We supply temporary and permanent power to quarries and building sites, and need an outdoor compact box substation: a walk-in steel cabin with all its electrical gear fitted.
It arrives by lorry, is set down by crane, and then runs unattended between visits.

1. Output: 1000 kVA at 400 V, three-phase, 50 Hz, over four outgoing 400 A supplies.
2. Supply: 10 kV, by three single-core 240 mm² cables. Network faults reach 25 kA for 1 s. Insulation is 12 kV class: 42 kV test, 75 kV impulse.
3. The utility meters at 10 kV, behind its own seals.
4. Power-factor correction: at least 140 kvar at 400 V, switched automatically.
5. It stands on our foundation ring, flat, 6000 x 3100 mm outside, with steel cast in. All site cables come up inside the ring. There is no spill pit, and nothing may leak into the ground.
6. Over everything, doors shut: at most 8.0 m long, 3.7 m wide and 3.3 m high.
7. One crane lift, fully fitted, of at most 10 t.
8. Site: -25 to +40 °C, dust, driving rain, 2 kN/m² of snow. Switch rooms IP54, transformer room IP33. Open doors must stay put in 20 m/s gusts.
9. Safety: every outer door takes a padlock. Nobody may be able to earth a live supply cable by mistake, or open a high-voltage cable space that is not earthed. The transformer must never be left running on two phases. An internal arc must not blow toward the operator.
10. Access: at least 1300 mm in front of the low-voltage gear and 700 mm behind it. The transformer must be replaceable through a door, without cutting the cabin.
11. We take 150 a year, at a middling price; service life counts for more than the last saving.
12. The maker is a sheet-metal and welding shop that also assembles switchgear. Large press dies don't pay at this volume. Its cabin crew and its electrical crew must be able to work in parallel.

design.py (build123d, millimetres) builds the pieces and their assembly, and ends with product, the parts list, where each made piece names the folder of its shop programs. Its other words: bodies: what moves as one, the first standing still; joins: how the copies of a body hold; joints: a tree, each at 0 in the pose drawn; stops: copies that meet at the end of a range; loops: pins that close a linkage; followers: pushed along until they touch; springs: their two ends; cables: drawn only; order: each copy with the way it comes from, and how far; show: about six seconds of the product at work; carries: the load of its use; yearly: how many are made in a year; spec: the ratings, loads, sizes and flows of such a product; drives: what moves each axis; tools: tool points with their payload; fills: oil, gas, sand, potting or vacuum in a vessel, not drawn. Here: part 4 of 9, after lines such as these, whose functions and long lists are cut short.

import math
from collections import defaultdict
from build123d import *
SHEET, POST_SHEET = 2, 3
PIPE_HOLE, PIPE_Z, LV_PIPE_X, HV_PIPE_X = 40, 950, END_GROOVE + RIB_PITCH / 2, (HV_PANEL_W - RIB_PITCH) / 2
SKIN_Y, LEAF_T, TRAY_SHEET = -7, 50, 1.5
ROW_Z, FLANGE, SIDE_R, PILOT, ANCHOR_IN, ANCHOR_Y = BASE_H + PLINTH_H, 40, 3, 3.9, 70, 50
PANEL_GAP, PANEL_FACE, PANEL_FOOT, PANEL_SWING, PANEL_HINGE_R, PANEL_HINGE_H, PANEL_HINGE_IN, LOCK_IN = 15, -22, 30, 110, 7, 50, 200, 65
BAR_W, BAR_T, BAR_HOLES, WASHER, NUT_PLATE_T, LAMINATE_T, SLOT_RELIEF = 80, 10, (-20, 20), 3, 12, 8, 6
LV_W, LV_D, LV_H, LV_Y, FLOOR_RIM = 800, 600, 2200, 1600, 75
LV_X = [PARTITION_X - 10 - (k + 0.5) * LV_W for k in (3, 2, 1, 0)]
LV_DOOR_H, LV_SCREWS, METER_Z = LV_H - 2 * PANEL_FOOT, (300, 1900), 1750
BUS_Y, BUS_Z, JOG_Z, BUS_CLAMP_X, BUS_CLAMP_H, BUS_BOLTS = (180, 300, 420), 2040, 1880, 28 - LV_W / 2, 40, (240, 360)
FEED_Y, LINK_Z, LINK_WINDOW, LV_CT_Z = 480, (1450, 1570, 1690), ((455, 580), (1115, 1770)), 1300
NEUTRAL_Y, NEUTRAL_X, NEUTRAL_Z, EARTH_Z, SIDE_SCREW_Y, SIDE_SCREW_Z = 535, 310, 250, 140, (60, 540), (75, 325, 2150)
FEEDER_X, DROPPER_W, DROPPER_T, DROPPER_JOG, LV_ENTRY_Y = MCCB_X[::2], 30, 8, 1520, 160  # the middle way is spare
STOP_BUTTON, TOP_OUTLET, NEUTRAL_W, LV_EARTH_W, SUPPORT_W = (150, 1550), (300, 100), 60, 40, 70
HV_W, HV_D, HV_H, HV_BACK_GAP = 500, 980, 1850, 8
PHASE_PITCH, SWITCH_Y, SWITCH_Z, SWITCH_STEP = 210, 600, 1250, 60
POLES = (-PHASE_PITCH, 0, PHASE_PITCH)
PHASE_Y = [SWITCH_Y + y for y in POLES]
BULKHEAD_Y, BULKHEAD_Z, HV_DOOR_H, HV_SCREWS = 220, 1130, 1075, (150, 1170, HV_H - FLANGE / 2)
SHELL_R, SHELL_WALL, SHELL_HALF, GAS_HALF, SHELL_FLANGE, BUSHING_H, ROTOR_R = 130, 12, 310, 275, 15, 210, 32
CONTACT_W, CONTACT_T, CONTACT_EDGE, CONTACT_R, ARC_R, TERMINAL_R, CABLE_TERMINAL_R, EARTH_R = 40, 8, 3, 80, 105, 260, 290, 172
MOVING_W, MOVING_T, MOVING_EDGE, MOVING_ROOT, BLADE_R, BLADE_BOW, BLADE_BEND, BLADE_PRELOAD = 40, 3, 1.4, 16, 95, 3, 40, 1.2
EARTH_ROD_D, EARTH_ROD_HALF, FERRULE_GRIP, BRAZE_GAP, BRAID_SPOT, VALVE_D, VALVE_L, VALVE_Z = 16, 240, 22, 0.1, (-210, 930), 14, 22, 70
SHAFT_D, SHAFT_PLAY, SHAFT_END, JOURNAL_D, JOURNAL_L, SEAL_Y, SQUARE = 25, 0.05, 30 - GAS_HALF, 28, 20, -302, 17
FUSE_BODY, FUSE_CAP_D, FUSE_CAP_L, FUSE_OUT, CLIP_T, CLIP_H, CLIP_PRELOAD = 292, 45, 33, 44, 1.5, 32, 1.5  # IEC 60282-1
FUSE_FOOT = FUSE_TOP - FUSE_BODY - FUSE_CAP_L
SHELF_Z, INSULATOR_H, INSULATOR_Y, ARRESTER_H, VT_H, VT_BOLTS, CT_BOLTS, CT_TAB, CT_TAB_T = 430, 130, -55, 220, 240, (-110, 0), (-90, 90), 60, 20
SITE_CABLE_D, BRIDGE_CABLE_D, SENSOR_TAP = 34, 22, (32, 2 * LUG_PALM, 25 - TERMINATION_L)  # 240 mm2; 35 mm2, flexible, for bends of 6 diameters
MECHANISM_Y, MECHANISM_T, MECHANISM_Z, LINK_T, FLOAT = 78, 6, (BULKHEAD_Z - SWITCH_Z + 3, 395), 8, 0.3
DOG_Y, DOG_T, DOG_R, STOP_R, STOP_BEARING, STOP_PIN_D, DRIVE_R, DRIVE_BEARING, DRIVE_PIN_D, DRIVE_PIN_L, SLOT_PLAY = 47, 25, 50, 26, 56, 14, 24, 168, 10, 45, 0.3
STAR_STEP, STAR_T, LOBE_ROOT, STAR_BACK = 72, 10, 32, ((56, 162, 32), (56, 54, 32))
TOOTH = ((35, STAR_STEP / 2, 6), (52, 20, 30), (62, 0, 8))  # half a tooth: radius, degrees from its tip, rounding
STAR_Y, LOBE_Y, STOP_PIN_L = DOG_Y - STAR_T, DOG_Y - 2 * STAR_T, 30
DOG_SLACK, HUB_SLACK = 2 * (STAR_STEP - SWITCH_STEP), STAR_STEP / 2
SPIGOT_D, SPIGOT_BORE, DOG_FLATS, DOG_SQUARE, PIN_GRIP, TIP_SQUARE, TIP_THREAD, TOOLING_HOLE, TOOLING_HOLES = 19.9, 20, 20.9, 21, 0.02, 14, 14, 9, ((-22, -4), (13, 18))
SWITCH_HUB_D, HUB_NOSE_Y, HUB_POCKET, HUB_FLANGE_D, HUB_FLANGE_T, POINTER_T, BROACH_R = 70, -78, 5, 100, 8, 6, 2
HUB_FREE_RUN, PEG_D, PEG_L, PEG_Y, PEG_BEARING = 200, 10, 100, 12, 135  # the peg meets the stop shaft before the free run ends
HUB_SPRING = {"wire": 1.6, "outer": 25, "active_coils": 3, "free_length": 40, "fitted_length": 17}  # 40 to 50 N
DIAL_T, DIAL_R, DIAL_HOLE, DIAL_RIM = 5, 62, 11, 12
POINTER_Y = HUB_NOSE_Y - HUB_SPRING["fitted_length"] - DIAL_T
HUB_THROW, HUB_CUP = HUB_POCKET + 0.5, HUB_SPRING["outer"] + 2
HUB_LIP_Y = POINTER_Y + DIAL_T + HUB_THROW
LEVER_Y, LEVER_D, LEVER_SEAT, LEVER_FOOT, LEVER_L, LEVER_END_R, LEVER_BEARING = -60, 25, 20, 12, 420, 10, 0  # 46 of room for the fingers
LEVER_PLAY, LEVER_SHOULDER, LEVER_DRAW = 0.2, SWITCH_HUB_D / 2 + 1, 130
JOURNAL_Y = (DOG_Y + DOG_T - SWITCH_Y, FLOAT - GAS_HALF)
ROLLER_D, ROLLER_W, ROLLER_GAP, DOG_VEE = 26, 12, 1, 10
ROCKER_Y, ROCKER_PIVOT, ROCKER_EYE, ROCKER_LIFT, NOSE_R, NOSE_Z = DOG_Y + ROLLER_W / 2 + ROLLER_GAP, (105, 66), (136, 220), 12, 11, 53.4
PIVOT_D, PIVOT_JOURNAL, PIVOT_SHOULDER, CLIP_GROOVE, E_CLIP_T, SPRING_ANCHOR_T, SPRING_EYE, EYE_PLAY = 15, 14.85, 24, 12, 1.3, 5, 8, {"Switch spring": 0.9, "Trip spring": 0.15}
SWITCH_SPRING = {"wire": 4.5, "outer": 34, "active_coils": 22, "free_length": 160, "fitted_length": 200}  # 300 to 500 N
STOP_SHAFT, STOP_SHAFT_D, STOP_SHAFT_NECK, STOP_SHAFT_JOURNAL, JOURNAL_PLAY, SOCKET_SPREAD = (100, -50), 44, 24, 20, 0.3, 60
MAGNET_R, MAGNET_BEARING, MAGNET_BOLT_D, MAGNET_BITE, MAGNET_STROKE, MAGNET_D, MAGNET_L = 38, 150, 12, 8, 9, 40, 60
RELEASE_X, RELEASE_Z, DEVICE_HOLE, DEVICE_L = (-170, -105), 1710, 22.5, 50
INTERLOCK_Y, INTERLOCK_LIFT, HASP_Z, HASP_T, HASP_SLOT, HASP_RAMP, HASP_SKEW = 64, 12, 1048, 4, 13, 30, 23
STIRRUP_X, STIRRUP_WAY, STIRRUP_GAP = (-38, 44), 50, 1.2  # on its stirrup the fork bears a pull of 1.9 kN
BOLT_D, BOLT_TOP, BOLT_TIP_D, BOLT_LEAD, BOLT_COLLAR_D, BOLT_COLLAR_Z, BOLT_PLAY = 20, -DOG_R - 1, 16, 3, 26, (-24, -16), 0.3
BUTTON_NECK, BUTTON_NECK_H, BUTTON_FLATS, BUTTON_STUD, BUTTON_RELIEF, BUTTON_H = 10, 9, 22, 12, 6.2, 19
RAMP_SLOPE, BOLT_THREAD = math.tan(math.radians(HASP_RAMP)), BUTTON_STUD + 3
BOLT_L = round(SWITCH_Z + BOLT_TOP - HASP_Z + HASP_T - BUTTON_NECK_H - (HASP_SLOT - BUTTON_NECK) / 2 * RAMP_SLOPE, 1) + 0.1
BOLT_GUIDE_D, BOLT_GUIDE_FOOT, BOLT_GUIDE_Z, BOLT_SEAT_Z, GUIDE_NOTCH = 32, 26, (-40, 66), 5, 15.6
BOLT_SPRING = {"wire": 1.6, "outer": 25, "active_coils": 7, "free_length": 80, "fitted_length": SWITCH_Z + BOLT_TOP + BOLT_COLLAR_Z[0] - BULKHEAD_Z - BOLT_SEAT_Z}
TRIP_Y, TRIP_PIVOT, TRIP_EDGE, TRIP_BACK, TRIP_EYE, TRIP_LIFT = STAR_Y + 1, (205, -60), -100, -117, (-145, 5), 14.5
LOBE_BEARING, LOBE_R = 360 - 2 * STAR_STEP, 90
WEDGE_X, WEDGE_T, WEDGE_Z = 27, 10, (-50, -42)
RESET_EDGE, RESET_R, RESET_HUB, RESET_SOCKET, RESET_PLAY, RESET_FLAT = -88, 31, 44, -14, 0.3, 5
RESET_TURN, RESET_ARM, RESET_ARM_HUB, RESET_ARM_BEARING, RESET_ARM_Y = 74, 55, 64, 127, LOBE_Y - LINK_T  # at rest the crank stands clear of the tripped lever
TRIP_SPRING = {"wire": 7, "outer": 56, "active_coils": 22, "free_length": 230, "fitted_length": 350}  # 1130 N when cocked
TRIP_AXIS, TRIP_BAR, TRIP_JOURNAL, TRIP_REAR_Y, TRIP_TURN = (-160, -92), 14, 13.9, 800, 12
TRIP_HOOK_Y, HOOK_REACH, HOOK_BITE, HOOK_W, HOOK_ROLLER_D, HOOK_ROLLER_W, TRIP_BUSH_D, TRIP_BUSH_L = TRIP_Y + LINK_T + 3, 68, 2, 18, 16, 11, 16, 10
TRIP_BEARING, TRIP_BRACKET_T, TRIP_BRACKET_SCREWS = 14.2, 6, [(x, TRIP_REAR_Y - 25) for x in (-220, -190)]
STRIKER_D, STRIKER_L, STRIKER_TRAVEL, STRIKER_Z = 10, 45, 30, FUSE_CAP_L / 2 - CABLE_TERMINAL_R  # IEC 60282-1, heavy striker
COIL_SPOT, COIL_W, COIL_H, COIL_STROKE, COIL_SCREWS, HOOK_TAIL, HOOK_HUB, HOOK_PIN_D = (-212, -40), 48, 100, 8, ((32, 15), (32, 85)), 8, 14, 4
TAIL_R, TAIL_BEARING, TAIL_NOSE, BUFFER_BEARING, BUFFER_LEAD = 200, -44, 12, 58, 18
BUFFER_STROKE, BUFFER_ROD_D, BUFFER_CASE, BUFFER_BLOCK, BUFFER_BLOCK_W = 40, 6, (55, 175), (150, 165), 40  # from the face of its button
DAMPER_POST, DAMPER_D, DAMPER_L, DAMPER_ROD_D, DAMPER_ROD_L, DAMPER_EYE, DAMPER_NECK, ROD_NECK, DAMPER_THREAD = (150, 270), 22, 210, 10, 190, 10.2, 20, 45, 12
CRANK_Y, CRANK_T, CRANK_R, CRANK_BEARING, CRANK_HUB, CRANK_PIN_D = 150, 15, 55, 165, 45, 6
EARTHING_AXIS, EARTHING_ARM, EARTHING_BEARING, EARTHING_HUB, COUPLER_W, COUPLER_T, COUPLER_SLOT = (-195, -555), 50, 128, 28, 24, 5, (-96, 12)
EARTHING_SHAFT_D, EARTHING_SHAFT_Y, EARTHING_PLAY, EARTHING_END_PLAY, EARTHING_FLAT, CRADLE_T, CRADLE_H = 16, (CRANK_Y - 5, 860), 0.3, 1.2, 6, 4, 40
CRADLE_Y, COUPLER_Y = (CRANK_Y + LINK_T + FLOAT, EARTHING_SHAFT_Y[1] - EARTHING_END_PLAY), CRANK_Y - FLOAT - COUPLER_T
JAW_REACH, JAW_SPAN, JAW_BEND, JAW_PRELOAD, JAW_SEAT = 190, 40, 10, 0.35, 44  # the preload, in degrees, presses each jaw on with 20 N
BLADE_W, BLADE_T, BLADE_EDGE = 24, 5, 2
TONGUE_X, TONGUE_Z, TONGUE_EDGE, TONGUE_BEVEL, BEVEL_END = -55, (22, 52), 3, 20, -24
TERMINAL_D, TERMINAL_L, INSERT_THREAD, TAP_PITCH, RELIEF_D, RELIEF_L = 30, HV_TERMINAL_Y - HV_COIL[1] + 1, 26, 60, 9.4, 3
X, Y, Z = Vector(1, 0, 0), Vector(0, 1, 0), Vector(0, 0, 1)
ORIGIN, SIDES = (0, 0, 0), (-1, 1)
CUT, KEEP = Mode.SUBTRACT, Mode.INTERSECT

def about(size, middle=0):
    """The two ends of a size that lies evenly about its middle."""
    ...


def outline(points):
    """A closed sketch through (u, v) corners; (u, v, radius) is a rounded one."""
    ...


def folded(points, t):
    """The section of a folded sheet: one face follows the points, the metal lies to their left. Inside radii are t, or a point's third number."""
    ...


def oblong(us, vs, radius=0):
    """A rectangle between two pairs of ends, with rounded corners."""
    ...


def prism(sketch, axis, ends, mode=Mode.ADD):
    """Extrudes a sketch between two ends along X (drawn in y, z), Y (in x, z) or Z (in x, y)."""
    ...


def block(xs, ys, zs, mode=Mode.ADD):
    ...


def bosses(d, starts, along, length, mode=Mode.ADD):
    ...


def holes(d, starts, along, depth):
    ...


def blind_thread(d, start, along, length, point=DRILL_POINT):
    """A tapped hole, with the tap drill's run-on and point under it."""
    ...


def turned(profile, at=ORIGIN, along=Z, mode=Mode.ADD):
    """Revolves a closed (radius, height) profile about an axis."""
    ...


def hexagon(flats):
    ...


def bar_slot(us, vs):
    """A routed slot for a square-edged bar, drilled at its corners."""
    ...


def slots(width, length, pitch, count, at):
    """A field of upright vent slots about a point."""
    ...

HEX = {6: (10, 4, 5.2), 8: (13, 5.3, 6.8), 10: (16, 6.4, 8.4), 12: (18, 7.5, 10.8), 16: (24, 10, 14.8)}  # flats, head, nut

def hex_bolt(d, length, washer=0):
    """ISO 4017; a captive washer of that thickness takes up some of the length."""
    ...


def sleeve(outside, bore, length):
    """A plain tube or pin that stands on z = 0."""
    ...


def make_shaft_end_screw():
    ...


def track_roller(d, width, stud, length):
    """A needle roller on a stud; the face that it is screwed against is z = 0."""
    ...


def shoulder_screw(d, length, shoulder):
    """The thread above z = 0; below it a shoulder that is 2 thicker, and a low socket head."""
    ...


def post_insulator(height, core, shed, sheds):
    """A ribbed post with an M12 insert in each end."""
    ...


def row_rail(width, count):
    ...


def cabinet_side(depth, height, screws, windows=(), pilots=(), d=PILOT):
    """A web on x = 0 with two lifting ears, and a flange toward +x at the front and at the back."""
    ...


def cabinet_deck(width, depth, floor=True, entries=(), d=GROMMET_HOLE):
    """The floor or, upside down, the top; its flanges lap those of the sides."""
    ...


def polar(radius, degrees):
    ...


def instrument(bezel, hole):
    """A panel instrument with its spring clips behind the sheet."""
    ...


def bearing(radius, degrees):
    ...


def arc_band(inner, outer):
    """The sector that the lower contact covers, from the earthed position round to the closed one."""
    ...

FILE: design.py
def make_braid_ferrule():
    """Crimped on the end of the earthing rod, which is z = 0, and on its braid."""
    with BuildPart() as piece:
        bosses(EARTH_ROD_D + 6, [-Z * FERRULE_GRIP], Z, 2 * FERRULE_GRIP + 2)
        holes(EARTH_ROD_D, [-Z * FERRULE_GRIP, Z * 2], Z, FERRULE_GRIP)
    return piece.part


UPRIGHT = Rot(90, 0, 0)
LEAD_INS = [(-CONTACT_W / 2, 5 - CONTACT_R), (-CONTACT_W / 2, -ARC_R)], [bearing(r, 2 * SWITCH_STEP - 10) for r in (ARC_R + 5, CONTACT_R - 5)]  # the metal lies to their left


def cable_contact_blank():
    with BuildPart() as piece:
        prism(oblong(about(CONTACT_W), (-CABLE_TERMINAL_R - 20, -CONTACT_R), 4), Z, about(CONTACT_T))
        prism(arc_band(CONTACT_R, ARC_R), Z, about(CONTACT_T))
        holes(13.5, [(0, -CABLE_TERMINAL_R, -CONTACT_T / 2)], Z, CONTACT_T)  # bar end 40
    return piece.part


def make_cable_contact():
    """Drawn on its back. The two edges that the blades run onto are bevelled."""
    blank, face = cable_contact_blank(), CONTACT_T / 2
    run = (face - TONGUE_EDGE / 2) / math.tan(math.radians(TONGUE_BEVEL))
    with BuildPart() as piece:
        add(blank)
        for start, end in LEAD_INS:
            way = Vector(end) - Vector(start)
            for s in SIDES:
                extrude(Plane(start, x_dir=Z.cross(way), z_dir=way).location * outline([(0, s * TONGUE_EDGE / 2), (run, s * face), (0, s * face)]), way.length, dir=way.normalized(), mode=CUT)
    return piece.part


def make_gas_valve():
    """A self-sealing coupling for the gauge's capillary; its shank is bonded into the shell."""
    with BuildPart() as piece:
        turned([(2, -30), (VALVE_D / 2 - 0.05, -30), (VALVE_D / 2 - 0.05, 0), (14, 0), (14, 8), (6, 8), (6, VALVE_L), (0, VALVE_L), (0, 0), (2, 0)])
        prism(hexagon(19), Z, (8, 16))
    return piece.part


def make_gas_gauge():
    return instrument(72, 68)


def make_moving_contact():
    """One of a pair of bowed spring blades, whose tips press on the two faces of the fixed contacts."""
    slope = math.atan2(BLADE_BOW, BLADE_R)
    tip = CONTACT_T / 2 + MOVING_T / 2 * math.cos(slope)
    with BuildPart() as piece:
        with BuildLine(Plane.YZ) as path:
            FilletPolyline((tip, -BLADE_R), (tip + BLADE_BOW, 0), (tip, BLADE_R), radius=BLADE_BEND)
        with BuildSketch(Plane(path.wire() @ 0, x_dir=X, z_dir=path.wire() % 0)):
            RectangleRounded(MOVING_W, MOVING_T, MOVING_EDGE)
        sweep()
    return piece.part


BLADE_PLACES = [Pos(0, y, 0) * Rot(0, 0, turn) for y in POLES for turn in (0, 180)]


def make_switch_rotor():
    blade, end, journal = make_moving_contact(), GAS_HALF - FLOAT, SHAFT_D / 2 - 0.05
    discs = [(r, s * PHASE_PITCH / 2 + y) for s in SIDES for r, y in ((ROTOR_R, -8), (60, -3), (60, 3), (ROTOR_R, 8))]
    with BuildPart() as piece:
        turned([(0, -end), (25, -end), (ROTOR_R, 7 - end), *discs, (ROTOR_R, end - 7), (25, end), (journal, end), (journal, end + JOURNAL_L - 1), (0, end + JOURNAL_L - 1)], along=Y)
        block(about(SQUARE), (-GAS_HALF, SHAFT_END), about(SQUARE), CUT)
        for y in POLES:
            for s in SIDES:
                prism(outline([(y - 22, s * MOVING_ROOT, 6), (y + 22, s * MOVING_ROOT, 6), (y + 40, s * 36), (y - 40, s * 36)]), X, about(2 * ROTOR_R), CUT)  # frees the blades
        add([place * blade for place in BLADE_PLACES], mode=CUT)
    return piece.part


SHAFT_TIP_Y = [POINTER_Y - SWITCH_Y - y for y in (POINTER_T - FLOAT, 0)]
CRANK_PIN_WAY = Z.rotate(Axis.Y, CRANK_BEARING - 90)


def make_switch_shaft():
    """From the front: pointer, hub and cam on the spigot, four flats for the dog disc, the journal with the hole for a crank, and a square in the rotor."""
    with BuildPart() as piece:
        bosses(SHAFT_D - SHAFT_PLAY, [Y * JOURNAL_Y[0]], -Y, DOG_T)
        block(about(DOG_FLATS), (-SWITCH_Y, 0), about(DOG_FLATS), KEEP)
        bosses(SPIGOT_D, [Y * SHAFT_TIP_Y[1]], Y, JOURNAL_Y[0] - DOG_T - SHAFT_TIP_Y[1])
        bosses(SHAFT_D - SHAFT_PLAY, [Y * JOURNAL_Y[0]], Y, JOURNAL_Y[1] - JOURNAL_Y[0])
        block(about(SQUARE), (JOURNAL_Y[1], SHAFT_END), about(SQUARE))
        block(about(TIP_SQUARE), SHAFT_TIP_Y, about(TIP_SQUARE))
        blind_thread(6, Y * SHAFT_TIP_Y[0], Y, TIP_THREAD)
        holes(CRANK_PIN_D, [Y * (CRANK_Y + CRANK_T / 2 - SWITCH_Y) + CRANK_PIN_WAY * SHAFT_D], -CRANK_PIN_WAY, 2 * SHAFT_D)
    return piece.part


def make_switch_bush():
    return sleeve(JOURNAL_D, SHAFT_D + 0.03, JOURNAL_L)


def make_shaft_seal():
    with BuildPart() as piece:
        Torus(SHAFT_D / 2 + 1.5, 1.5)
    return piece.part


def at_depth(spot, y):
    """A point of the mechanism, from its (x, z) and its depth in the cubicle."""
    return Vector(spot[0], y, spot[1])


def arc_slot(radius, start, sweep, pin=DRIVE_PIN_D):
    """The way of a drive or stop pin, from one bearing on."""
    with BuildSketch() as sketch:
        with BuildLine(mode=Mode.PRIVATE):
            travel = CenterArc((0, 0), radius, 90 - start - sweep, sweep)
        SlotArc(travel, pin + SLOT_PLAY)
    return sketch.sketch


COIL_HOLES = [(COIL_SPOT[0] + x, COIL_SPOT[1] + z) for x, z in COIL_SCREWS]
MAGNET_SPOT, LOBE_SPOT = bearing(MAGNET_R, MAGNET_BEARING), bearing(LOBE_R, LOBE_BEARING)


def make_mechanism_plate():
    """Spans the cubicle, with the holes for either kind of switch; its notch backs the interlock's guide."""
    half = HV_W / 2 - SHEET
    posts = [ROCKER_PIVOT, TRIP_PIVOT, DAMPER_POST]
    groups = (SHAFT_D + 0.3, [(0, 0)]), (STOP_PIN_D, [bearing(STOP_R, STOP_BEARING)]), (PIVOT_D, posts), (TRIP_BUSH_D, [TRIP_AXIS])
    groups += (STOP_SHAFT_JOURNAL + JOURNAL_PLAY, [STOP_SHAFT]), (6, COIL_HOLES), (20, [MAGNET_SPOT])  # M6, M20 x 1.5
    with BuildPart() as piece:
        prism(folded([(-half, MECHANISM_Y + FLANGE), (-half, MECHANISM_Y, 6), (half, MECHANISM_Y, 6), (half, MECHANISM_Y + FLANGE)], MECHANISM_T), Z, MECHANISM_Z)
        for d, spots in groups:
            holes(d, [at_depth(spot, MECHANISM_Y) for spot in spots], Y, MECHANISM_T)
        prism(oblong(about(GUIDE_NOTCH), (MECHANISM_Z[0] - 10, BOLT_TOP + 2), 4), Y, (MECHANISM_Y, MECHANISM_Y + MECHANISM_T), CUT)
    return piece.part


def dog_slots():
    """One stops the disc at closed and at earth, one takes the drive pin, and one the magnet's bolt."""
    stops = arc_slot(STOP_R, STOP_BEARING - 2 * SWITCH_STEP, 2 * SWITCH_STEP, STOP_PIN_D)
    return stops, arc_slot(DRIVE_R, DRIVE_BEARING, DOG_SLACK), arc_slot(MAGNET_R, MAGNET_BEARING - SWITCH_STEP - 1, SWITCH_STEP + 2, MAGNET_BOLT_D + 0.5)


def dog_blank():
    """A vee for the rocker's roller at each position, and a notch for the door's bolt."""
    apex, rise = NOSE_Z - ROLLER_D / 2 / math.cos(math.radians(DOG_VEE)), DOG_R * math.tan(math.radians(DOG_VEE))
    vee = outline([(0, apex, 6), (DOG_R, apex + rise), (DOG_R, 2 * DOG_R), (-DOG_R, 2 * DOG_R), (-DOG_R, apex + rise)])
    notch = oblong(about(BOLT_TIP_D + 1.5), (-DOG_R - 4, BOLT_TOP + INTERLOCK_LIFT + 0.1), 4.5)
    with BuildPart() as piece:
        bosses(2 * DOG_R, [ORIGIN], Y, DOG_T)
        for position, opening in ((0, vee), (1, vee), (2, vee), (2, notch)):
            prism(Rot(0, 0, position * SWITCH_STEP) * opening, Y, (0, DOG_T), CUT)
    return piece.part


def make_dog_disc():
    blank = dog_blank()
    with BuildPart() as piece:
        add(blank)
        for opening in dog_slots():
            prism(opening, Y, (0, DOG_T), CUT)
        prism(oblong(about(DOG_SQUARE), about(DOG_SQUARE), BROACH_R), Y, (0, DOG_T), CUT)
    return piece.part


def star_outline():
    """A tooth between closed and open, and one between open and earth."""
    flanks = [*TOOTH, *((radius, -turn, rounding) for radius, turn, rounding in TOOTH[-2::-1])]
    first, second = ([(radius, turn - k * STAR_STEP, rounding) for radius, turn, rounding in flanks] for k in (0.5, 1.5))
    return outline([(*bearing(radius, turn), rounding) for radius, turn, rounding in (*first, *second[1:], *STAR_BACK)])


def lobe_outline():
    """The arm that carries the trip lever's roller."""
    return crank_outline(2 * LOBE_ROOT, LOBE_R).rotate(Axis.Z, -LOBE_BEARING)


def make_star_cam():
    with BuildPart() as piece:
        prism(lobe_outline(), Y, (0, STAR_T))
        prism(star_outline(), Y, (STAR_T, 2 * STAR_T))
        holes(10, [at_depth(LOBE_SPOT, 0)], Y, STAR_T)  # M10
        for d, spots in ((SPIGOT_BORE, [(0, 0)]), (DRIVE_PIN_D - PIN_GRIP, [bearing(DRIVE_R, DRIVE_BEARING)]), (TOOLING_HOLE, TOOLING_HOLES)):
            holes(d, [at_depth(spot, 0) for spot in spots], Y, 2 * STAR_T)
    return piece.part


def sprung_lever(corners, pivot, eye):
    """A lever about its pivot, with an eye for its spring; the sizes count from the switch's shaft."""
    with BuildPart() as piece:
        prism(Pos(-pivot[0], -pivot[1]) * outline(corners), Y, (0, LINK_T))
        holes(PIVOT_D, [ORIGIN], Y, LINK_T)
        holes(SPRING_EYE, [at_depth(eye, 0) - at_depth(pivot, 0)], Y, LINK_T)
    return piece.part


def make_cam_rocker():
    (x, z), (eye_x, eye_z), r = ROCKER_PIVOT, ROCKER_EYE, NOSE_R
    nose = [(-r, z + 38, 20), (-r, NOSE_Z - r, r), (r, NOSE_Z - r, r), (r, z + 6, 6)]
    ear = [(eye_x + 36, eye_z + 11, 14), (eye_x - 11, eye_z + 11, 11), (eye_x - 11, eye_z - 11, 11), (eye_x + 10, eye_z - 11, 4)]
    lever = sprung_lever([*nose, (x - 50, z + 6, 20), (x - 20, z - 20, 15), (x + 16, z - 20, 20), *ear, (x - 10, z + 38, 20)], ROCKER_PIVOT, ROCKER_EYE)
    with BuildPart() as piece:
        add(lever)
        holes(10, [(-x, 0, NOSE_Z - z)], Y, LINK_T)  # M10
    return piece.part


def pivot_profile(lever_y):
    """The (radius, height) of a lever's post, from its spigot in the plate to its tip beyond the clip."""
    seat, r, journal, shoulder, groove = MECHANISM_Y - lever_y - LINK_T, PIVOT_D / 2, PIVOT_JOURNAL / 2, PIVOT_SHOULDER / 2, CLIP_GROOVE / 2
    clip = seat + LINK_T + FLOAT
    lip = clip + E_CLIP_T + 0.05
    return [(r, -MECHANISM_T), (r, 0), (shoulder, 0), (shoulder, seat), (journal, seat), (journal, clip), (groove, clip), (groove, lip), (journal, lip), (journal, clip + 3), (journal - 1, clip + 4)]


def solid_of(profile):
    """A turned piece from the (radius, height) of its outside."""
    with BuildPart() as piece:
        turned([(0, profile[0][1]), *profile, (0, profile[-1][1])])
    return piece.part


def make_rocker_post():
    return solid_of(pivot_profile(ROCKER_Y))


def make_trip_lever_post():
    return solid_of(pivot_profile(TRIP_Y))


def spring_anchor(lever_y):
    """Stands on the plate, with its eye at the origin in the plane of a lever; the spring lies toward -z."""
    foot, t = MECHANISM_Y - lever_y - LINK_T / 2, SPRING_ANCHOR_T
    half = [(11, -11, 11), (11, 2, 3), (28, 8), (28, 36)]
    with BuildPart() as piece:
        prism(folded([(foot, 32), (-t / 2, 32, 6), (-t / 2, -12)], t), Y, about(56))
        prism(outline(half + [(-x, *rest) for x, *rest in half[::-1]]), X, (-t, foot), KEEP)
        holes(SPRING_EYE, [-X * t / 2], X, t)
    return piece.part


def make_switch_spring_anchor():
    return spring_anchor(ROCKER_Y)


def make_trip_spring_anchor():
    return spring_anchor(TRIP_Y)


def coil_spring(spring):
    return sleeve(spring["outer"], spring["outer"] - 2 * spring["wire"], spring["fitted_length"])


def make_switch_spring():
    return coil_spring(SWITCH_SPRING)


LEVER_WAY, HUB_TURN = at_depth(bearing(1, LEVER_BEARING), 0), LEVER_BEARING + 90
PEG_WAY = at_depth(bearing(1, PEG_BEARING - HUB_TURN), 0)


def hub_pocket(sweep):
    return arc_slot(DRIVE_R, DRIVE_BEARING - HUB_SLACK - HUB_TURN, sweep)


def make_operating_hub():
    """One socket closes and opens, the other earths; the trip's wedge bears on its flange.

    The pocket's closing flank is half as high as the other, so that a hub which is thrown forward can still earth the switch, but not close it.
    """
    r, flange, neck = SWITCH_HUB_D / 2, HUB_FLANGE_D / 2, LOBE_Y - HUB_FLANGE_T
    cup = (SPIGOT_BORE / 2, HUB_NOSE_Y), (HUB_CUP / 2, HUB_NOSE_Y), (HUB_CUP / 2, HUB_LIP_Y)  # seats the spring
    with BuildPart() as piece:
        turned([*cup, (r - 2, HUB_LIP_Y), (r, HUB_LIP_Y + 2), (r, neck), (flange, neck), (flange, LOBE_Y - 1), (flange - 1, LOBE_Y), (SPIGOT_BORE / 2, LOBE_Y)], along=Y)
        prism(hub_pocket(HUB_FREE_RUN), Y, (LOBE_Y - HUB_POCKET, LOBE_Y), CUT)
        prism(hub_pocket(HUB_SLACK), Y, (LOBE_Y - 2 * HUB_POCKET, LOBE_Y - HUB_POCKET), CUT)
        holes(PEG_D, [Y * PEG_Y], PEG_WAY, r)
        for way in (-X, -X.rotate(Axis.Y, SOCKET_SPREAD)):
            holes(LEVER_SEAT, [Y * LEVER_Y + way * LEVER_FOOT], way, r)
    return piece.part


def make_hub_peg():
    return sleeve(PEG_D, 6, PEG_L)


def make_hub_spring():
    return coil_spring(HUB_SPRING)


STOP_SHAFT_Y = (POINTER_Y - 2, POINTER_Y + DIAL_T + FLOAT, LOBE_Y, MECHANISM_Y, MECHANISM_Y + MECHANISM_T + 2)  # its ends and shoulders
STOP_SOCKET_FLOOR = STOP_SHAFT_D / 2 - SWITCH_HUB_D / 2 + LEVER_FOOT


def make_stop_shaft():
    """Lies in the plate, the cover and the dial. On the fused switch it carries the crank that cocks the trip; on the other, its socket stows the lever."""
    (nose, head, neck, seat, tail), journal, r = STOP_SHAFT_Y, STOP_SHAFT_JOURNAL / 2, STOP_SHAFT_D / 2
    steps = [(journal, head), (r, head), (r, neck), (STOP_SHAFT_NECK / 2, neck), (STOP_SHAFT_NECK / 2, seat), (journal, seat)]
    with BuildPart() as piece:
        turned([(0, nose), (journal - 1, nose), (journal, nose + 1), *steps, (journal, tail - 1), (journal - 1, tail), (0, tail)], along=Y)
        holes(LEVER_SEAT, [(0, LEVER_Y, STOP_SOCKET_FLOOR)], Z, STOP_SHAFT_D)
        block(about(STOP_SHAFT_D), (nose, head), (RESET_FLAT, r), CUT)
    return piece.part


def make_reset_crank():
    """Stays 36 degrees short of its dead centre, so that it can't hold the trip lever down."""
    with BuildPart() as piece:
        prism(crank_outline(RESET_HUB, RESET_R), Y, (0, STAR_T))
        holes(STOP_SHAFT_NECK + RESET_PLAY, [ORIGIN], Y, STAR_T)
        holes(10, [Z * RESET_R], Y, STAR_T)  # M10
    return piece.part


def make_reset_arm():
    with BuildPart() as piece:
        prism(crank_outline(RESET_ARM_HUB, RESET_ARM), Y, (0, LINK_T))
        holes(STOP_SHAFT_D + RESET_PLAY, [ORIGIN], Y, LINK_T)
        holes(8, [Z * RESET_ARM], Y, LINK_T)  # M8
    return piece.part


def make_position_dial():
    """Its three holes mark closed, open and earthed, and take a padlock through the pointer. Two flats in its eye limit the turn of the stop shaft."""
    (x, z), r, bore = STOP_SHAFT, DIAL_R + DIAL_RIM, STOP_SHAFT_JOURNAL + JOURNAL_PLAY
    with BuildSketch() as eye:
        for turn in (RESET_SOCKET - 10, RESET_SOCKET + RESET_TURN):
            with Locations(Rot(0, 0, -turn) * Pos(0, RESET_FLAT)):
                Rectangle(2 * bore, bore, align=(Align.CENTER, Align.MAX))
        Circle(bore / 2, mode=KEEP)
    with BuildPart() as piece:
        prism(outline([(-24, -30, 20), (x + 36, z - 32, 22), (r, r, 60), (-24, r, 14)]), Y, (0, DIAL_T))
        prism(Pos(x, z) * eye.sketch, Y, (0, DIAL_T), CUT)
        holes(bore, [ORIGIN], Y, DIAL_T)
        holes(DIAL_HOLE, [at_depth(bearing(DIAL_R, k * SWITCH_STEP), 0) for k in range(3)], Y, DIAL_T)
    return piece.part


def make_blocking_magnet():
    """Screws into the back of the plate, which is z = 0."""
    bore, r = MAGNET_BOLT_D / 2 + 0.05, MAGNET_D / 2
    with BuildPart() as piece:
        turned([(bore, -MECHANISM_T), (10, -MECHANISM_T), (10, 0), (r, 0), (r, MAGNET_L, 3), (3.1, MAGNET_L), (3.1, 31 + MAGNET_STROKE), (bore, 31 + MAGNET_STROKE)])
    return piece.part


def make_blocking_bolt():
    return solid_of([(MAGNET_BOLT_D / 2, DOG_Y + DOG_T - MAGNET_BITE - MECHANISM_Y - MECHANISM_T, 1), (MAGNET_BOLT_D / 2, 30), (3, 30), (3, MAGNET_L)])


def panel_device():
    """A 22 mm body that snaps into a cover, whose face is y = 0."""
    r, back = DEVICE_HOLE / 2 - 0.15, TRAY_SHEET
    with BuildPart() as piece:
        turned([(0, -6), (15, -6, 2), (15, 0), (r, 0), (r, back), (r + 0.6, back), (r, back + 5), (r, DEVICE_L), (0, DEVICE_L)], along=Y)
    return piece.part


def make_release_button():
    body = panel_device()
    with BuildPart() as piece:
        add(body)
        bosses(22, [-Y * 6], -Y, 4)
    return piece.part


def make_supply_socket():
    """Takes the plug of a portable 24 V supply."""
    body = panel_device()
    with BuildPart() as piece:
        add(body)
        holes(12, [-Y * 6], Y, 26)
        bosses(3, [Y * 21], -Y, 22)
    return piece.part


def make_operating_lever():
    """Plugs into the hub for switching, and is pulled out afterwards."""
    seat, r, hub = (LEVER_SEAT - LEVER_PLAY) / 2, LEVER_D / 2, LEVER_SHOULDER
    return solid_of([(seat - 1, LEVER_FOOT), (seat, LEVER_FOOT + 1), (seat, hub), (r, hub), (r, LEVER_L, LEVER_END_R)])


def make_position_pointer():
    """Lies in line with the moving contacts, and keeps dial, hub, cam and disc on the shaft."""
    with BuildPart() as piece:
        prism(outline([(-16, -24, 4), (16, -24, 4), (DIAL_RIM, DIAL_R + 5, 6), (0, DIAL_R + 18, 3), (-DIAL_RIM, DIAL_R + 5, 6)]), Y, (-POINTER_T, 0))
        block(about(TIP_SQUARE + 0.2), (-POINTER_T, 0), about(TIP_SQUARE + 0.2), CUT)
        holes(DIAL_HOLE, [Z * DIAL_R], -Y, POINTER_T)
    return piece.part


def make_interlock_bolt():
    """Its tip is z = 0."""
    r, neck, tip, collar, (under, over) = BOLT_D / 2, BUTTON_NECK / 2, BOLT_TIP_D / 2, BOLT_COLLAR_D / 2, BOLT_COLLAR_Z
    with BuildPart() as piece:
        turned([(0, -BOLT_L), (neck, -BOLT_L), (r, (r - neck) * RAMP_SLOPE - BOLT_L), (r, under), (collar, under), (collar, over), (tip, over), (tip, -BOLT_LEAD), (tip - BOLT_LEAD, 0), (0, 0)])
        blind_thread(8, -Z * BOLT_L, Z, BOLT_THREAD)
    return piece.part


def make_interlock_button():
    """Screws into the bolt's foot; the hasp's fork runs in the vee between them."""
    neck, relief, rim = BUTTON_NECK / 2, BUTTON_RELIEF / 2, BUTTON_FLATS
    head = [(rim, -BUTTON_H), (rim, -BUTTON_NECK_H - (rim - neck) * RAMP_SLOPE), (neck, -BUTTON_NECK_H)]
    with BuildPart() as piece:
        turned([(0, -BUTTON_H), *head, (neck, 0), (relief, 0), (relief, RELIEF_L), (4, RELIEF_L), (4, BUTTON_STUD - 1), (3, BUTTON_STUD), (0, BUTTON_STUD)])  # M8
        prism(hexagon(BUTTON_FLATS), Z, (-BUTTON_H, BUTTON_STUD), KEEP)
    return piece.part


def make_interlock_guide():
    (foot, head), r, spigot, bore, seat = BOLT_GUIDE_Z, BOLT_GUIDE_D / 2, BOLT_GUIDE_FOOT / 2, (BOLT_D + BOLT_PLAY) / 2, (BOLT_COLLAR_D + BOLT_PLAY) / 2
    with BuildPart() as piece:
        turned([(bore, foot), (spigot - 1, foot), (spigot, foot + 1), (spigot, 0), (r, 0), (r, head), (seat, head), (seat, BOLT_SEAT_Z), (bore, BOLT_SEAT_Z)])
    return piece.part


def make_interlock_spring():
    return coil_spring(BOLT_SPRING)


def make_door_hasp():
    """About the bolt's axis: a fork that lies along the door's swing and rises toward its tip."""
    root, skew, knee, tip = PANEL_FACE + TRAY_SHEET - INTERLOCK_Y, Rot(0, 0, HASP_SKEW), 6, 36
    with BuildPart() as fork:
        prism(folded([(tip, (tip - knee) * RAMP_SLOPE), (knee, 0), (-20, 0)], HASP_T), X, about(44))
        prism(outline([(s * x, y, r) for s in SIDES for x, y, r in ((HASP_SLOT / 2, -HASP_SLOT / 2, HASP_SLOT / 2), (HASP_SLOT / 2, 2 * tip, 0))[::s]]), Z, about(tip * 2), CUT)
    with BuildPart() as piece:
        add(skew * fork.part)
        prism(folded([(root + 25, 0), (root, 0), (root, -40)], HASP_T), X, about(60))
        prism(outline([(-30, root + 25), (30, root + 25), *(tuple((skew * Pos(x, -20)).position)[:2] for x in (22, -22))]), Z, (-HASP_T, 0))
    return piece.part


def make_hasp_stirrup():
    """Carries the fork just in front of the bolt, so that a pull on the door can't wedge it down."""
    sole = HASP_Z - HASP_T - STIRRUP_GAP
    with BuildPart() as piece:
        prism(outline([(STIRRUP_X[0] - 16, sole - 24, 8), (STIRRUP_X[1] + 16, sole - 24, 8), (STIRRUP_X[1] + 16, BULKHEAD_Z - SHEET), (STIRRUP_X[0] - 16, BULKHEAD_Z - SHEET)]), Y, (-LINK_T, 0))
        prism(oblong(STIRRUP_X, (sole, sole + STIRRUP_WAY), 4), Y, (-LINK_T, 0), CUT)
    return piece.part


def make_trip_lever():
    """The rollers of the cam and of the reset crank run on its upper edge, and it comes to rest on the stop shaft. Its tip pushes the hook's roller aside on the way down."""
    (x, z), (eye_x, eye_z), tip, catch = TRIP_PIVOT, TRIP_EYE, TRIP_AXIS[0] - HOOK_BITE, TRIP_AXIS[1] + HOOK_REACH - HOOK_ROLLER_D / 2
    end = Vector(TRIP_PIVOT) + bearing(TAIL_R + TAIL_NOSE, TAIL_BEARING)
    tail = [(corner.X, corner.Y, TAIL_NOSE - 1) for corner in (end + bearing(TAIL_NOSE, TAIL_BEARING + turn) for turn in (90, -90))]
    boss = [(x - 30, TRIP_BACK, 40), (x + 30, z, 20), *tail, (x - 30, z, 16), (x - 50, RESET_EDGE, 20)]
    ear = [(eye_x + 24, TRIP_EDGE, 8), (eye_x + 12, eye_z + 12, 11), (eye_x - 12, eye_z + 12, 12), (eye_x - 12, eye_z - 10, 8), (eye_x - 2, eye_z - 22, 8), (eye_x - 2, catch, 3)]
    nose = [(tip, catch), (tip, catch - 3), (eye_x + 1, catch - 28, 6), (eye_x + 6, TRIP_BACK + 2, 12)]
    return sprung_lever([*boss, (35, RESET_EDGE, 20), (0, TRIP_EDGE, 20), *ear, *nose], TRIP_PIVOT, TRIP_EYE)


def make_trip_wedge():
    """Stands on the trip lever, and rises behind the hub's flange."""
    (ramp, tip), crest, clear, foot = WEDGE_Z, LOBE_Y - HUB_POCKET, STAR_Y - 1, TRIP_BACK + 2
    with BuildPart() as piece:
        prism(outline([(crest, foot), (TRIP_Y, foot), (TRIP_Y, TRIP_EDGE), (clear, TRIP_EDGE + 6), (clear, tip), (LOBE_Y + 0.5, tip), (crest, ramp, 4)]), X, (0, WEDGE_T))
    return piece.part


def make_trip_spring():
    return coil_spring(TRIP_SPRING)


def damper_end(neck, d, length, bore=0):
    """The barrel or the rod of a damper: a flat eye about y, and a cylinder toward +z."""
    r = COUPLER_W / 2
    with BuildPart() as piece:
        prism(outline([(-r, -r, r), (r, -r, r), (r, 6, 8), (4, neck), (-4, neck), (-r, 6, 8)]), Y, about(COUPLER_T))
        turned([(0, neck), (d / 2, neck, d / 20), (d / 2, length, d / 20), (0, length)])
        holes(DAMPER_EYE, [-Y * COUPLER_T / 2], Y, COUPLER_T)
        if bore:
            holes(bore, [Z * length], -Z, length - 2 * neck)
    return piece.part


def make_reset_damper_barrel():
    return damper_end(DAMPER_NECK, DAMPER_D, DAMPER_L, DAMPER_ROD_D + 0.1)


def make_reset_damper_rod():
    return damper_end(ROD_NECK, DAMPER_ROD_D, DAMPER_ROD_L)


def make_reset_damper_post():
    """Its spigot is welded into the plate, which is z = 0."""
    height = MECHANISM_Y - RESET_ARM_Y
    with BuildPart() as piece:
        bosses(PIVOT_SHOULDER, [ORIGIN], Z, height)
        bosses(PIVOT_D, [ORIGIN], -Z, MECHANISM_T)
        blind_thread(8, Z * height, -Z, DAMPER_THREAD)
    return piece.part


BUFFER_PLACE = Pos(at_depth(TRIP_PIVOT, TRIP_Y + LINK_T / 2)) * Rot(0, BUFFER_BEARING, 0) * Pos(-TAIL_R, 0, -BUFFER_LEAD)


def make_trip_buffer():
    (nose, tail), seat = BUFFER_CASE, BUFFER_BLOCK[0]
    with BuildPart() as piece:
        bosses(20, [Z * nose], Z, tail - nose)  # M20 x 1.5
        prism(hexagon(24), Z, (seat - 6, seat))  # lock nut
        holes(BUFFER_ROD_D + 0.1, [Z * nose], Z, 2 * BUFFER_STROKE + 5)
    return piece.part


def make_trip_buffer_rod():
    return solid_of([(8.5, 0, 1), (8.5, 12), (BUFFER_ROD_D / 2, 12), (BUFFER_ROD_D / 2, BUFFER_CASE[0] + BUFFER_STROKE)])


def make_buffer_block():
    """Stands on the mechanism plate."""
    with BuildPart() as piece:
        block(about(BUFFER_BLOCK_W), (-BUFFER_BLOCK_W / 2, MECHANISM_Y - TRIP_Y - LINK_T / 2), BUFFER_BLOCK)
        holes(20, [Z * BUFFER_BLOCK[0]], Z, BUFFER_BLOCK[1] - BUFFER_BLOCK[0])  # M20 x 1.5
    return piece.part


HOOK_PIN_WAY = at_depth(bearing(1, 60), 0)


def hook_outline():
    """Its head carries the roller; the coil's plunger bears on its tail."""
    tail = COIL_SPOT[0] - TRIP_AXIS[0] - 12
    with BuildSketch() as sketch:
        Circle(HOOK_HUB)
        add(oblong(about(HOOK_W), (-HOOK_W / 2, HOOK_REACH + HOOK_W / 2), HOOK_W / 2))
        add(oblong((tail, 0), (-4, HOOK_TAIL), 3))
    return sketch.sketch


def make_trip_hook():
    with BuildPart() as piece:
        prism(hook_outline(), Y, (0, LINK_T))
        holes(TRIP_BAR, [ORIGIN], Y, LINK_T)
        holes(HOOK_PIN_D, [Y * LINK_T / 2 + HOOK_PIN_WAY * HOOK_HUB], -HOOK_PIN_WAY, 3 * HOOK_HUB)
        holes(6, [Z * HOOK_REACH], Y, LINK_T)  # M6
    return piece.part


def make_hook_roller():
    return track_roller(HOOK_ROLLER_D, HOOK_ROLLER_W, 6, LINK_T)


def make_trip_bush():
    return sleeve(TRIP_BUSH_D, TRIP_BAR, TRIP_BUSH_L)

TRIP_BAR_Y, TRIP_SHAFT_Y = (MECHANISM_Y + MECHANISM_T + FLOAT, TRIP_REAR_Y - FLOAT), (TRIP_HOOK_Y - 2, TRIP_REAR_Y + 12)


def make_trip_shaft():
    r, (start, end) = TRIP_JOURNAL / 2, TRIP_SHAFT_Y
    with BuildPart() as piece:
        turned([(0, start), (r - 1, start), (r, start + 1), (r, end - 1), (r - 1, end), (0, end)], along=Y)
        block(about(TRIP_BAR), TRIP_BAR_Y, about(TRIP_BAR))
        holes(HOOK_PIN_D, [Y * (TRIP_HOOK_Y + LINK_T / 2) + HOOK_PIN_WAY * TRIP_BAR], -HOOK_PIN_WAY, 2 * TRIP_BAR)
    return piece.part


TRIP_ARM_SLOT = [about(TRIP_BAR + 0.1)] * 2


def make_trip_arm():
    """Insulates the shaft from a fuse's live cap; its sole hangs 2 mm over the striker, and its weight keeps the hook in."""
    x, sole = -TRIP_AXIS[0], STRIKER_Z + 2 - TRIP_AXIS[1]
    with BuildPart() as piece:
        prism(outline([(20, 20, 16), (-20, 20, 16), (-20, -12, 16), (x - 58, sole, 10), (x + 12, sole, 3), (x + 12, sole + 14, 8), (x - 36, sole + 22, 20), (20, -4, 20)]), Y, (0, LAMINATE_T))
        prism(bar_slot(*TRIP_ARM_SLOT), Y, (0, LAMINATE_T), CUT)
    return piece.part


def make_trip_bracket():
    """Hangs under the deck; its origin is on the trip shaft."""
    top = -SHELL_FLANGE - SHEET - TRIP_AXIS[1]
    with BuildPart() as piece:
        prism(folded([(TRIP_BRACKET_T, -20), (TRIP_BRACKET_T, top), (-38, top)], TRIP_BRACKET_T), X, (-74, 20))
        prism(outline([(-74, top + 1), (-74, top - 30, 10), (-16, -20, 12), (20, -20, 12), (20, top + 1)]), Y, (-40, 10), KEEP)
        holes(TRIP_BEARING, [ORIGIN], Y, TRIP_BRACKET_T)
        holes(6, [(x - TRIP_AXIS[0], y - TRIP_REAR_Y, top) for x, y in TRIP_BRACKET_SCREWS], -Z, TRIP_BRACKET_T)  # M6
    return piece.part


def make_trip_coil():
    """About its plunger's axis, standing on z = 0."""
    back, half = MECHANISM_Y - TRIP_HOOK_Y - LINK_T / 2, COIL_W / 2
    with BuildPart() as piece:
        block(about(COIL_W), (-half, back), (0, COIL_H))
        block(about(COIL_W - 6), (-half, back - 3), (4, COIL_H - 4), CUT)
        bosses(COIL_W - 7, [Z * 4], Z, COIL_H - 8)
        block((half, half + 16), (back - 3, back), (0, COIL_H))
        holes(6.6, [at_depth(spot, back) for spot in COIL_SCREWS], -Y, 3)
        holes(10.2, [ORIGIN], Z, 40)
    return piece.part


def make_trip_plunger():
    tip = TRIP_AXIS[1] + HOOK_TAIL - COIL_SPOT[1]
    return solid_of([(5, tip, 4), (5, 40)])


CRANK_EYE = at_depth(bearing(CRANK_R, CRANK_BEARING), CRANK_Y)
EARTHING_EYE = at_depth(EARTHING_AXIS, 0) + at_depth(bearing(EARTHING_ARM, EARTHING_BEARING), CRANK_Y)
COUPLER = CRANK_EYE - EARTHING_EYE


def crank_outline(hub, throw):
    """A hub at the origin and an eye above it, joined by their tangents."""
    big, small = hub / 2, COUPLER_W / 2
    u, v = polar(1, math.degrees(math.asin((big - small) / throw)))
    with BuildSketch() as sketch:
        Polygon((u * big, v * big), (u * small, throw + v * small), (-u * small, throw + v * small), (-u * big, v * big), align=None)
        Circle(big)
        with Locations((0, throw)):
            Circle(small)
    return sketch.sketch


def make_earthing_crank():
    with BuildPart() as piece:
        prism(crank_outline(CRANK_HUB, CRANK_R), Y, (0, CRANK_T))
        holes(SHAFT_D, [ORIGIN], Y, CRANK_T)
        holes(8, [Z * CRANK_R], Y, CRANK_T)  # M8
        holes(CRANK_PIN_D, [(-CRANK_HUB, CRANK_T / 2, 0)], X, 2 * CRANK_HUB)
    return piece.part


def make_crank_pin():
    return sleeve(CRANK_PIN_D, 3.6, CRANK_HUB)


def make_earthing_link():
    r = COUPLER_W / 2
    with BuildPart() as piece:
        prism(oblong((-r, r), (-r, COUPLER.length + r), r), Y, (0, COUPLER_T))
        holes(10.2, [ORIGIN, Z * COUPLER.length], Y, COUPLER_T)
    return piece.part


def make_link_pivot():
    return shoulder_screw(8, LINK_T, COUPLER_T + 0.5)


def make_earthing_lever():
    with BuildPart() as piece:
        prism(crank_outline(EARTHING_HUB, EARTHING_ARM), Y, (0, LINK_T))
        holes(EARTHING_SHAFT_D + EARTHING_PLAY, [ORIGIN], Y, LINK_T)
        holes(8, [Z * EARTHING_ARM], Y, LINK_T)  # M8
    return piece.part


def make_earthing_shaft():
    """A flat on its underside seats each blade."""
    (start, end), d = EARTHING_SHAFT_Y, EARTHING_SHAFT_D
    with BuildPart() as piece:
        turned([(0, start), (d / 2, start), (d / 2, end), (0, end)], along=Y)
        for y in PHASE_Y:
            block(about(d), about(JAW_SEAT, y), (-d, -EARTHING_FLAT), CUT)
        holes(6, [(0, y, -EARTHING_FLAT) for y in PHASE_Y], Z, d)  # M6
        blind_thread(6, Y * end, -Y, TIP_THREAD)
    return piece.part


def make_earthing_cradle():
    """Its back lies on the cubicle's side, and the shaft turns in its two ears."""
    wall, r, (near, far) = SHEET - HV_W / 2 - EARTHING_AXIS[0], CRADLE_H / 2, CRADLE_Y
    with BuildPart() as piece:
        prism(folded([(r, far), (wall, far), (wall, near), (r, near)], CRADLE_T), Z, (-r, r))
        prism(outline([(wall, -r), (r, -r, 15), (r, r, 15), (wall, r)]), Y, CRADLE_Y, KEEP)
        holes(EARTHING_SHAFT_D + EARTHING_PLAY, [Y * near], Y, far - near)
    return piece.part


JAW_ROOT = -EARTHING_FLAT - BLADE_T / 2
JAW_TIP = CONTACT_T / 2 + BLADE_T / 2 * math.cos(math.atan2((JAW_SPAN - CONTACT_T - BLADE_T) / 2, JAW_REACH + JAW_ROOT))
JAW_PATH = [(s * y, z) for s in SIDES for y, z in ((JAW_SPAN / 2, JAW_ROOT), (JAW_TIP, -JAW_REACH))[::s]]


def make_earthing_blade():
    """A hairpin of round-edged bar, whose two jaws press on the faces of a tongue."""
    with BuildPart() as piece:
        with BuildLine(Plane.YZ) as path:
            FilletPolyline(*JAW_PATH, radius=JAW_BEND)
        with BuildSketch(Plane(path.wire() @ 0, x_dir=X, z_dir=path.wire() % 0)):
            RectangleRounded(BLADE_W, BLADE_T, BLADE_EDGE)
        sweep()
        holes(6.6, [-Z * EARTHING_FLAT], -Z, BLADE_T)
    return piece.part


def make_blade_screw():
    return hex_bolt(6, 16, 2)


def make_braid_screw():
    """Its wide washer also keeps the shaft in the cradle."""
    return make_shaft_end_screw()


def make_hv_busbar():
    span = HV_W - CT_TAB
    with BuildPart() as piece:
        prism(oblong((0, CONTACT_T), about(CONTACT_W), CONTACT_EDGE), X, about(span + 40))
        holes(13.5, [(x, 0, 0) for x in about(span)], Y, CONTACT_T)
    return piece.part


def make_hv_fuse():
    """Its striker lies sunk in the upper cap until it blows."""
    cap, body, end = FUSE_CAP_D / 2, FUSE_BODY / 2, FUSE_BODY / 2 + FUSE_CAP_L
    half = [(38, body, 4), (cap, body), (cap, end, 1), (0, end)]
    with BuildPart() as piece:
        turned([(r, -z, *rest) for r, z, *rest in half[::-1]] + half)
        holes(STRIKER_D + 0.2, [Z * end], -Z, STRIKER_L)
    return piece.part


def make_fuse_striker():
    return solid_of([(STRIKER_D / 2, -STRIKER_L), (STRIKER_D / 2, 0, 3)])


def make_fuse_clip():
    """Grips a 45 mm cap (IEC 60282-1); each jaw lies on it between two angles."""
    r, bend, upper, lower = FUSE_CAP_D / 2 - 0.02, 2 * CLIP_T, 32, -18
    jaw = polar(r / math.cos(math.radians(upper - lower) / 2), (upper + lower) / 2)
    shoulder, throat = Vector(polar(r, upper)) + polar(4, upper + 90), Vector(polar(r, lower)) + polar(4.5, lower - 90)
    half = [(shoulder.X, FUSE_OUT - CLIP_T, bend), (shoulder.X, shoulder.Y, bend), (*jaw, r), (throat.X, throat.Y, bend), (27, -20)]
    with BuildPart() as piece:
        prism(folded([(-x, *rest) for x, *rest in half[::-1]] + half, CLIP_T), Z, about(CLIP_H))
        holes(13, [Y * FUSE_OUT], -Y, CLIP_T)
    return piece.part


def fuse_foot_blank():
    face, height = CONTACT_T / 2, FUSE_FOOT - SHELF_Z - INSULATOR_H
    with BuildPart() as piece:
        prism(folded([(0, 15 - INSULATOR_Y), (0, -face, 10), (height + 20, -face)], CONTACT_T), X, about(CONTACT_W))
        prism(oblong((TONGUE_X, 0), TONGUE_Z, 10), Z, about(CONTACT_T))
        holes(13.5, [(0, height, -face)], Z, CONTACT_T)
        holes(13.5, [-Z * INSULATOR_Y], Y, CONTACT_T)
    return piece.part


def make_fuse_foot():
    """Drawn on its back. It carries the lower clip and the cable, and the earthing blade closes over the bevelled edge of its tongue."""
    blank, face, edge = fuse_foot_blank(), CONTACT_T / 2, TONGUE_Z[0]
    run = (face - TONGUE_EDGE / 2) / math.tan(math.radians(TONGUE_BEVEL))
    with BuildPart() as piece:
        add(blank)
        for s in SIDES:
            prism(outline([(edge, s * TONGUE_EDGE / 2), (edge + run, s * face), (edge, s * face)]), X, (TONGUE_X, BEVEL_END), CUT)
    return piece.part


def make_hv_insulator():
    """With the socket of its capacitive divider at the foot."""
    body = post_insulator(INSULATOR_H, 50, 84, 5)
    with BuildPart() as piece:
        add(body)
        bosses(10, [(-20, 0, 8)], -X, SENSOR_TAP[0] - 20)
    return piece.part


def make_surge_arrester():
    """With the terminal bolt on its cap."""
    housing = post_insulator(ARRESTER_H, 50, 92, 6)
    with BuildPart() as piece:
        add(housing)
        bosses(12, [Z * ARRESTER_H], -Z, 26)
        prism(hexagon(HEX[12][0]), Z, (ARRESTER_H, ARRESTER_H + HEX[12][1]))
    return piece.part


def make_hv_current_transformer():
    tab = TERMINAL_R + SHELL_FLANGE
    with BuildPart() as piece:
        prism(outline([(-125, 0), (125, 0), (125, 150, 30), (95, tab - 35, 15), (-95, tab - 35, 15), (-125, 150, 30)]), Y, about(140))
        for s in SIDES:
            prism(oblong(about(CONTACT_W, s * CT_TAB), (tab - 45, tab + 20), 4), Y, (CONTACT_T / 2 - CT_TAB_T, CONTACT_T / 2))
        holes(12, [(s * CT_TAB, CONTACT_T / 2, tab) for s in SIDES], -Y, CT_TAB_T)
        holes(12, [(x, 0, 0) for x in CT_BOLTS], Z, 26)
    return piece.part


def make_voltage_transformer():
    middle = sum(VT_BOLTS) / 2
    with BuildPart() as piece:
        prism(outline([(middle - 90, 0), (middle + 90, 0), (middle + 90, 170, 55), (middle - 90, 170, 55)]), Y, about(140))
        turned([(0, 160), (34, 160), (26, VT_H - 10), (8, VT_H - 10), (8, VT_H), (0, VT_H)], at=(middle, 0, 0))
        holes(12, [(x, 0, 0) for x in VT_BOLTS], Z, 26)
    return piece.part


# ================================================================ LV cabinets
LV_SIDE_PILOTS = [(0, y, z) for y in SIDE_SCREW_Y for z in SIDE_SCREW_Z]
BREAKER_X = [middle - LV_X[3] + x for middle in LV_X[:2] for x in FEEDER_X] + [-LV_W]  # from the incomer's middle


def make_lv_rail():
    return row_rail(LV_W, len(LV_X))


def make_lv_side():
    windows = [(about(340, LV_D / 2), about(BAR_W + 40, BUS_Z + 2)), (about(LV_D - 60, LV_D / 2), (EARTH_Z - 40, NEUTRAL_Z + 50))]
    return cabinet_side(LV_D, LV_H, LV_SCREWS, windows, LV_SIDE_PILOTS)


def make_lv_inlet_side():
    ys, zs = LINK_WINDOW
    return cabinet_side(LV_D, LV_H, LV_SCREWS, [([LV_D - y for y in ys[::-1]], zs)])


def make_lv_end_cover():
    with BuildPart() as piece:
        prism(oblong((4, LV_D - 4), (4, LV_H - 4), 3), X, (-TRAY_SHEET, 0))
        holes(6, [(0, y, z) for y in SIDE_SCREW_Y for z in SIDE_SCREW_Z[::2]], -X, TRAY_SHEET)
    return piece.part


def make_lv_floor():
    """An open frame, through which a spanner reaches the glands in the cabin's floor."""
    deck = cabinet_deck(LV_W, LV_D)
    with BuildPart() as piece:
        add(deck)
        prism(oblong(about(LV_W - 2 * FLOOR_RIM), about(LV_D - 2 * FLOOR_RIM, LV_D / 2), 20), Z, (0, SHEET), CUT)
    return piece.part


def lv_top(*outlets):
    """Pierced over the bus clamps, for their bolts and to let warm air out."""
    deck = cabinet_deck(LV_W, LV_D, False, [(-x, y) for x, y in outlets], PIPE_HOLE)
    with BuildPart() as piece:
        add(deck)
        holes(22, [(-BUS_CLAMP_X, y, 0) for y in BUS_BOLTS], Z, SHEET)
    return piece.part


def make_lv_top():
    return lv_top()


def make_incomer_top():
    return lv_top(TOP_OUTLET)


def lv_vents(z):
    return slots(8, 110, (30, 1), (16, 1), (0, z))
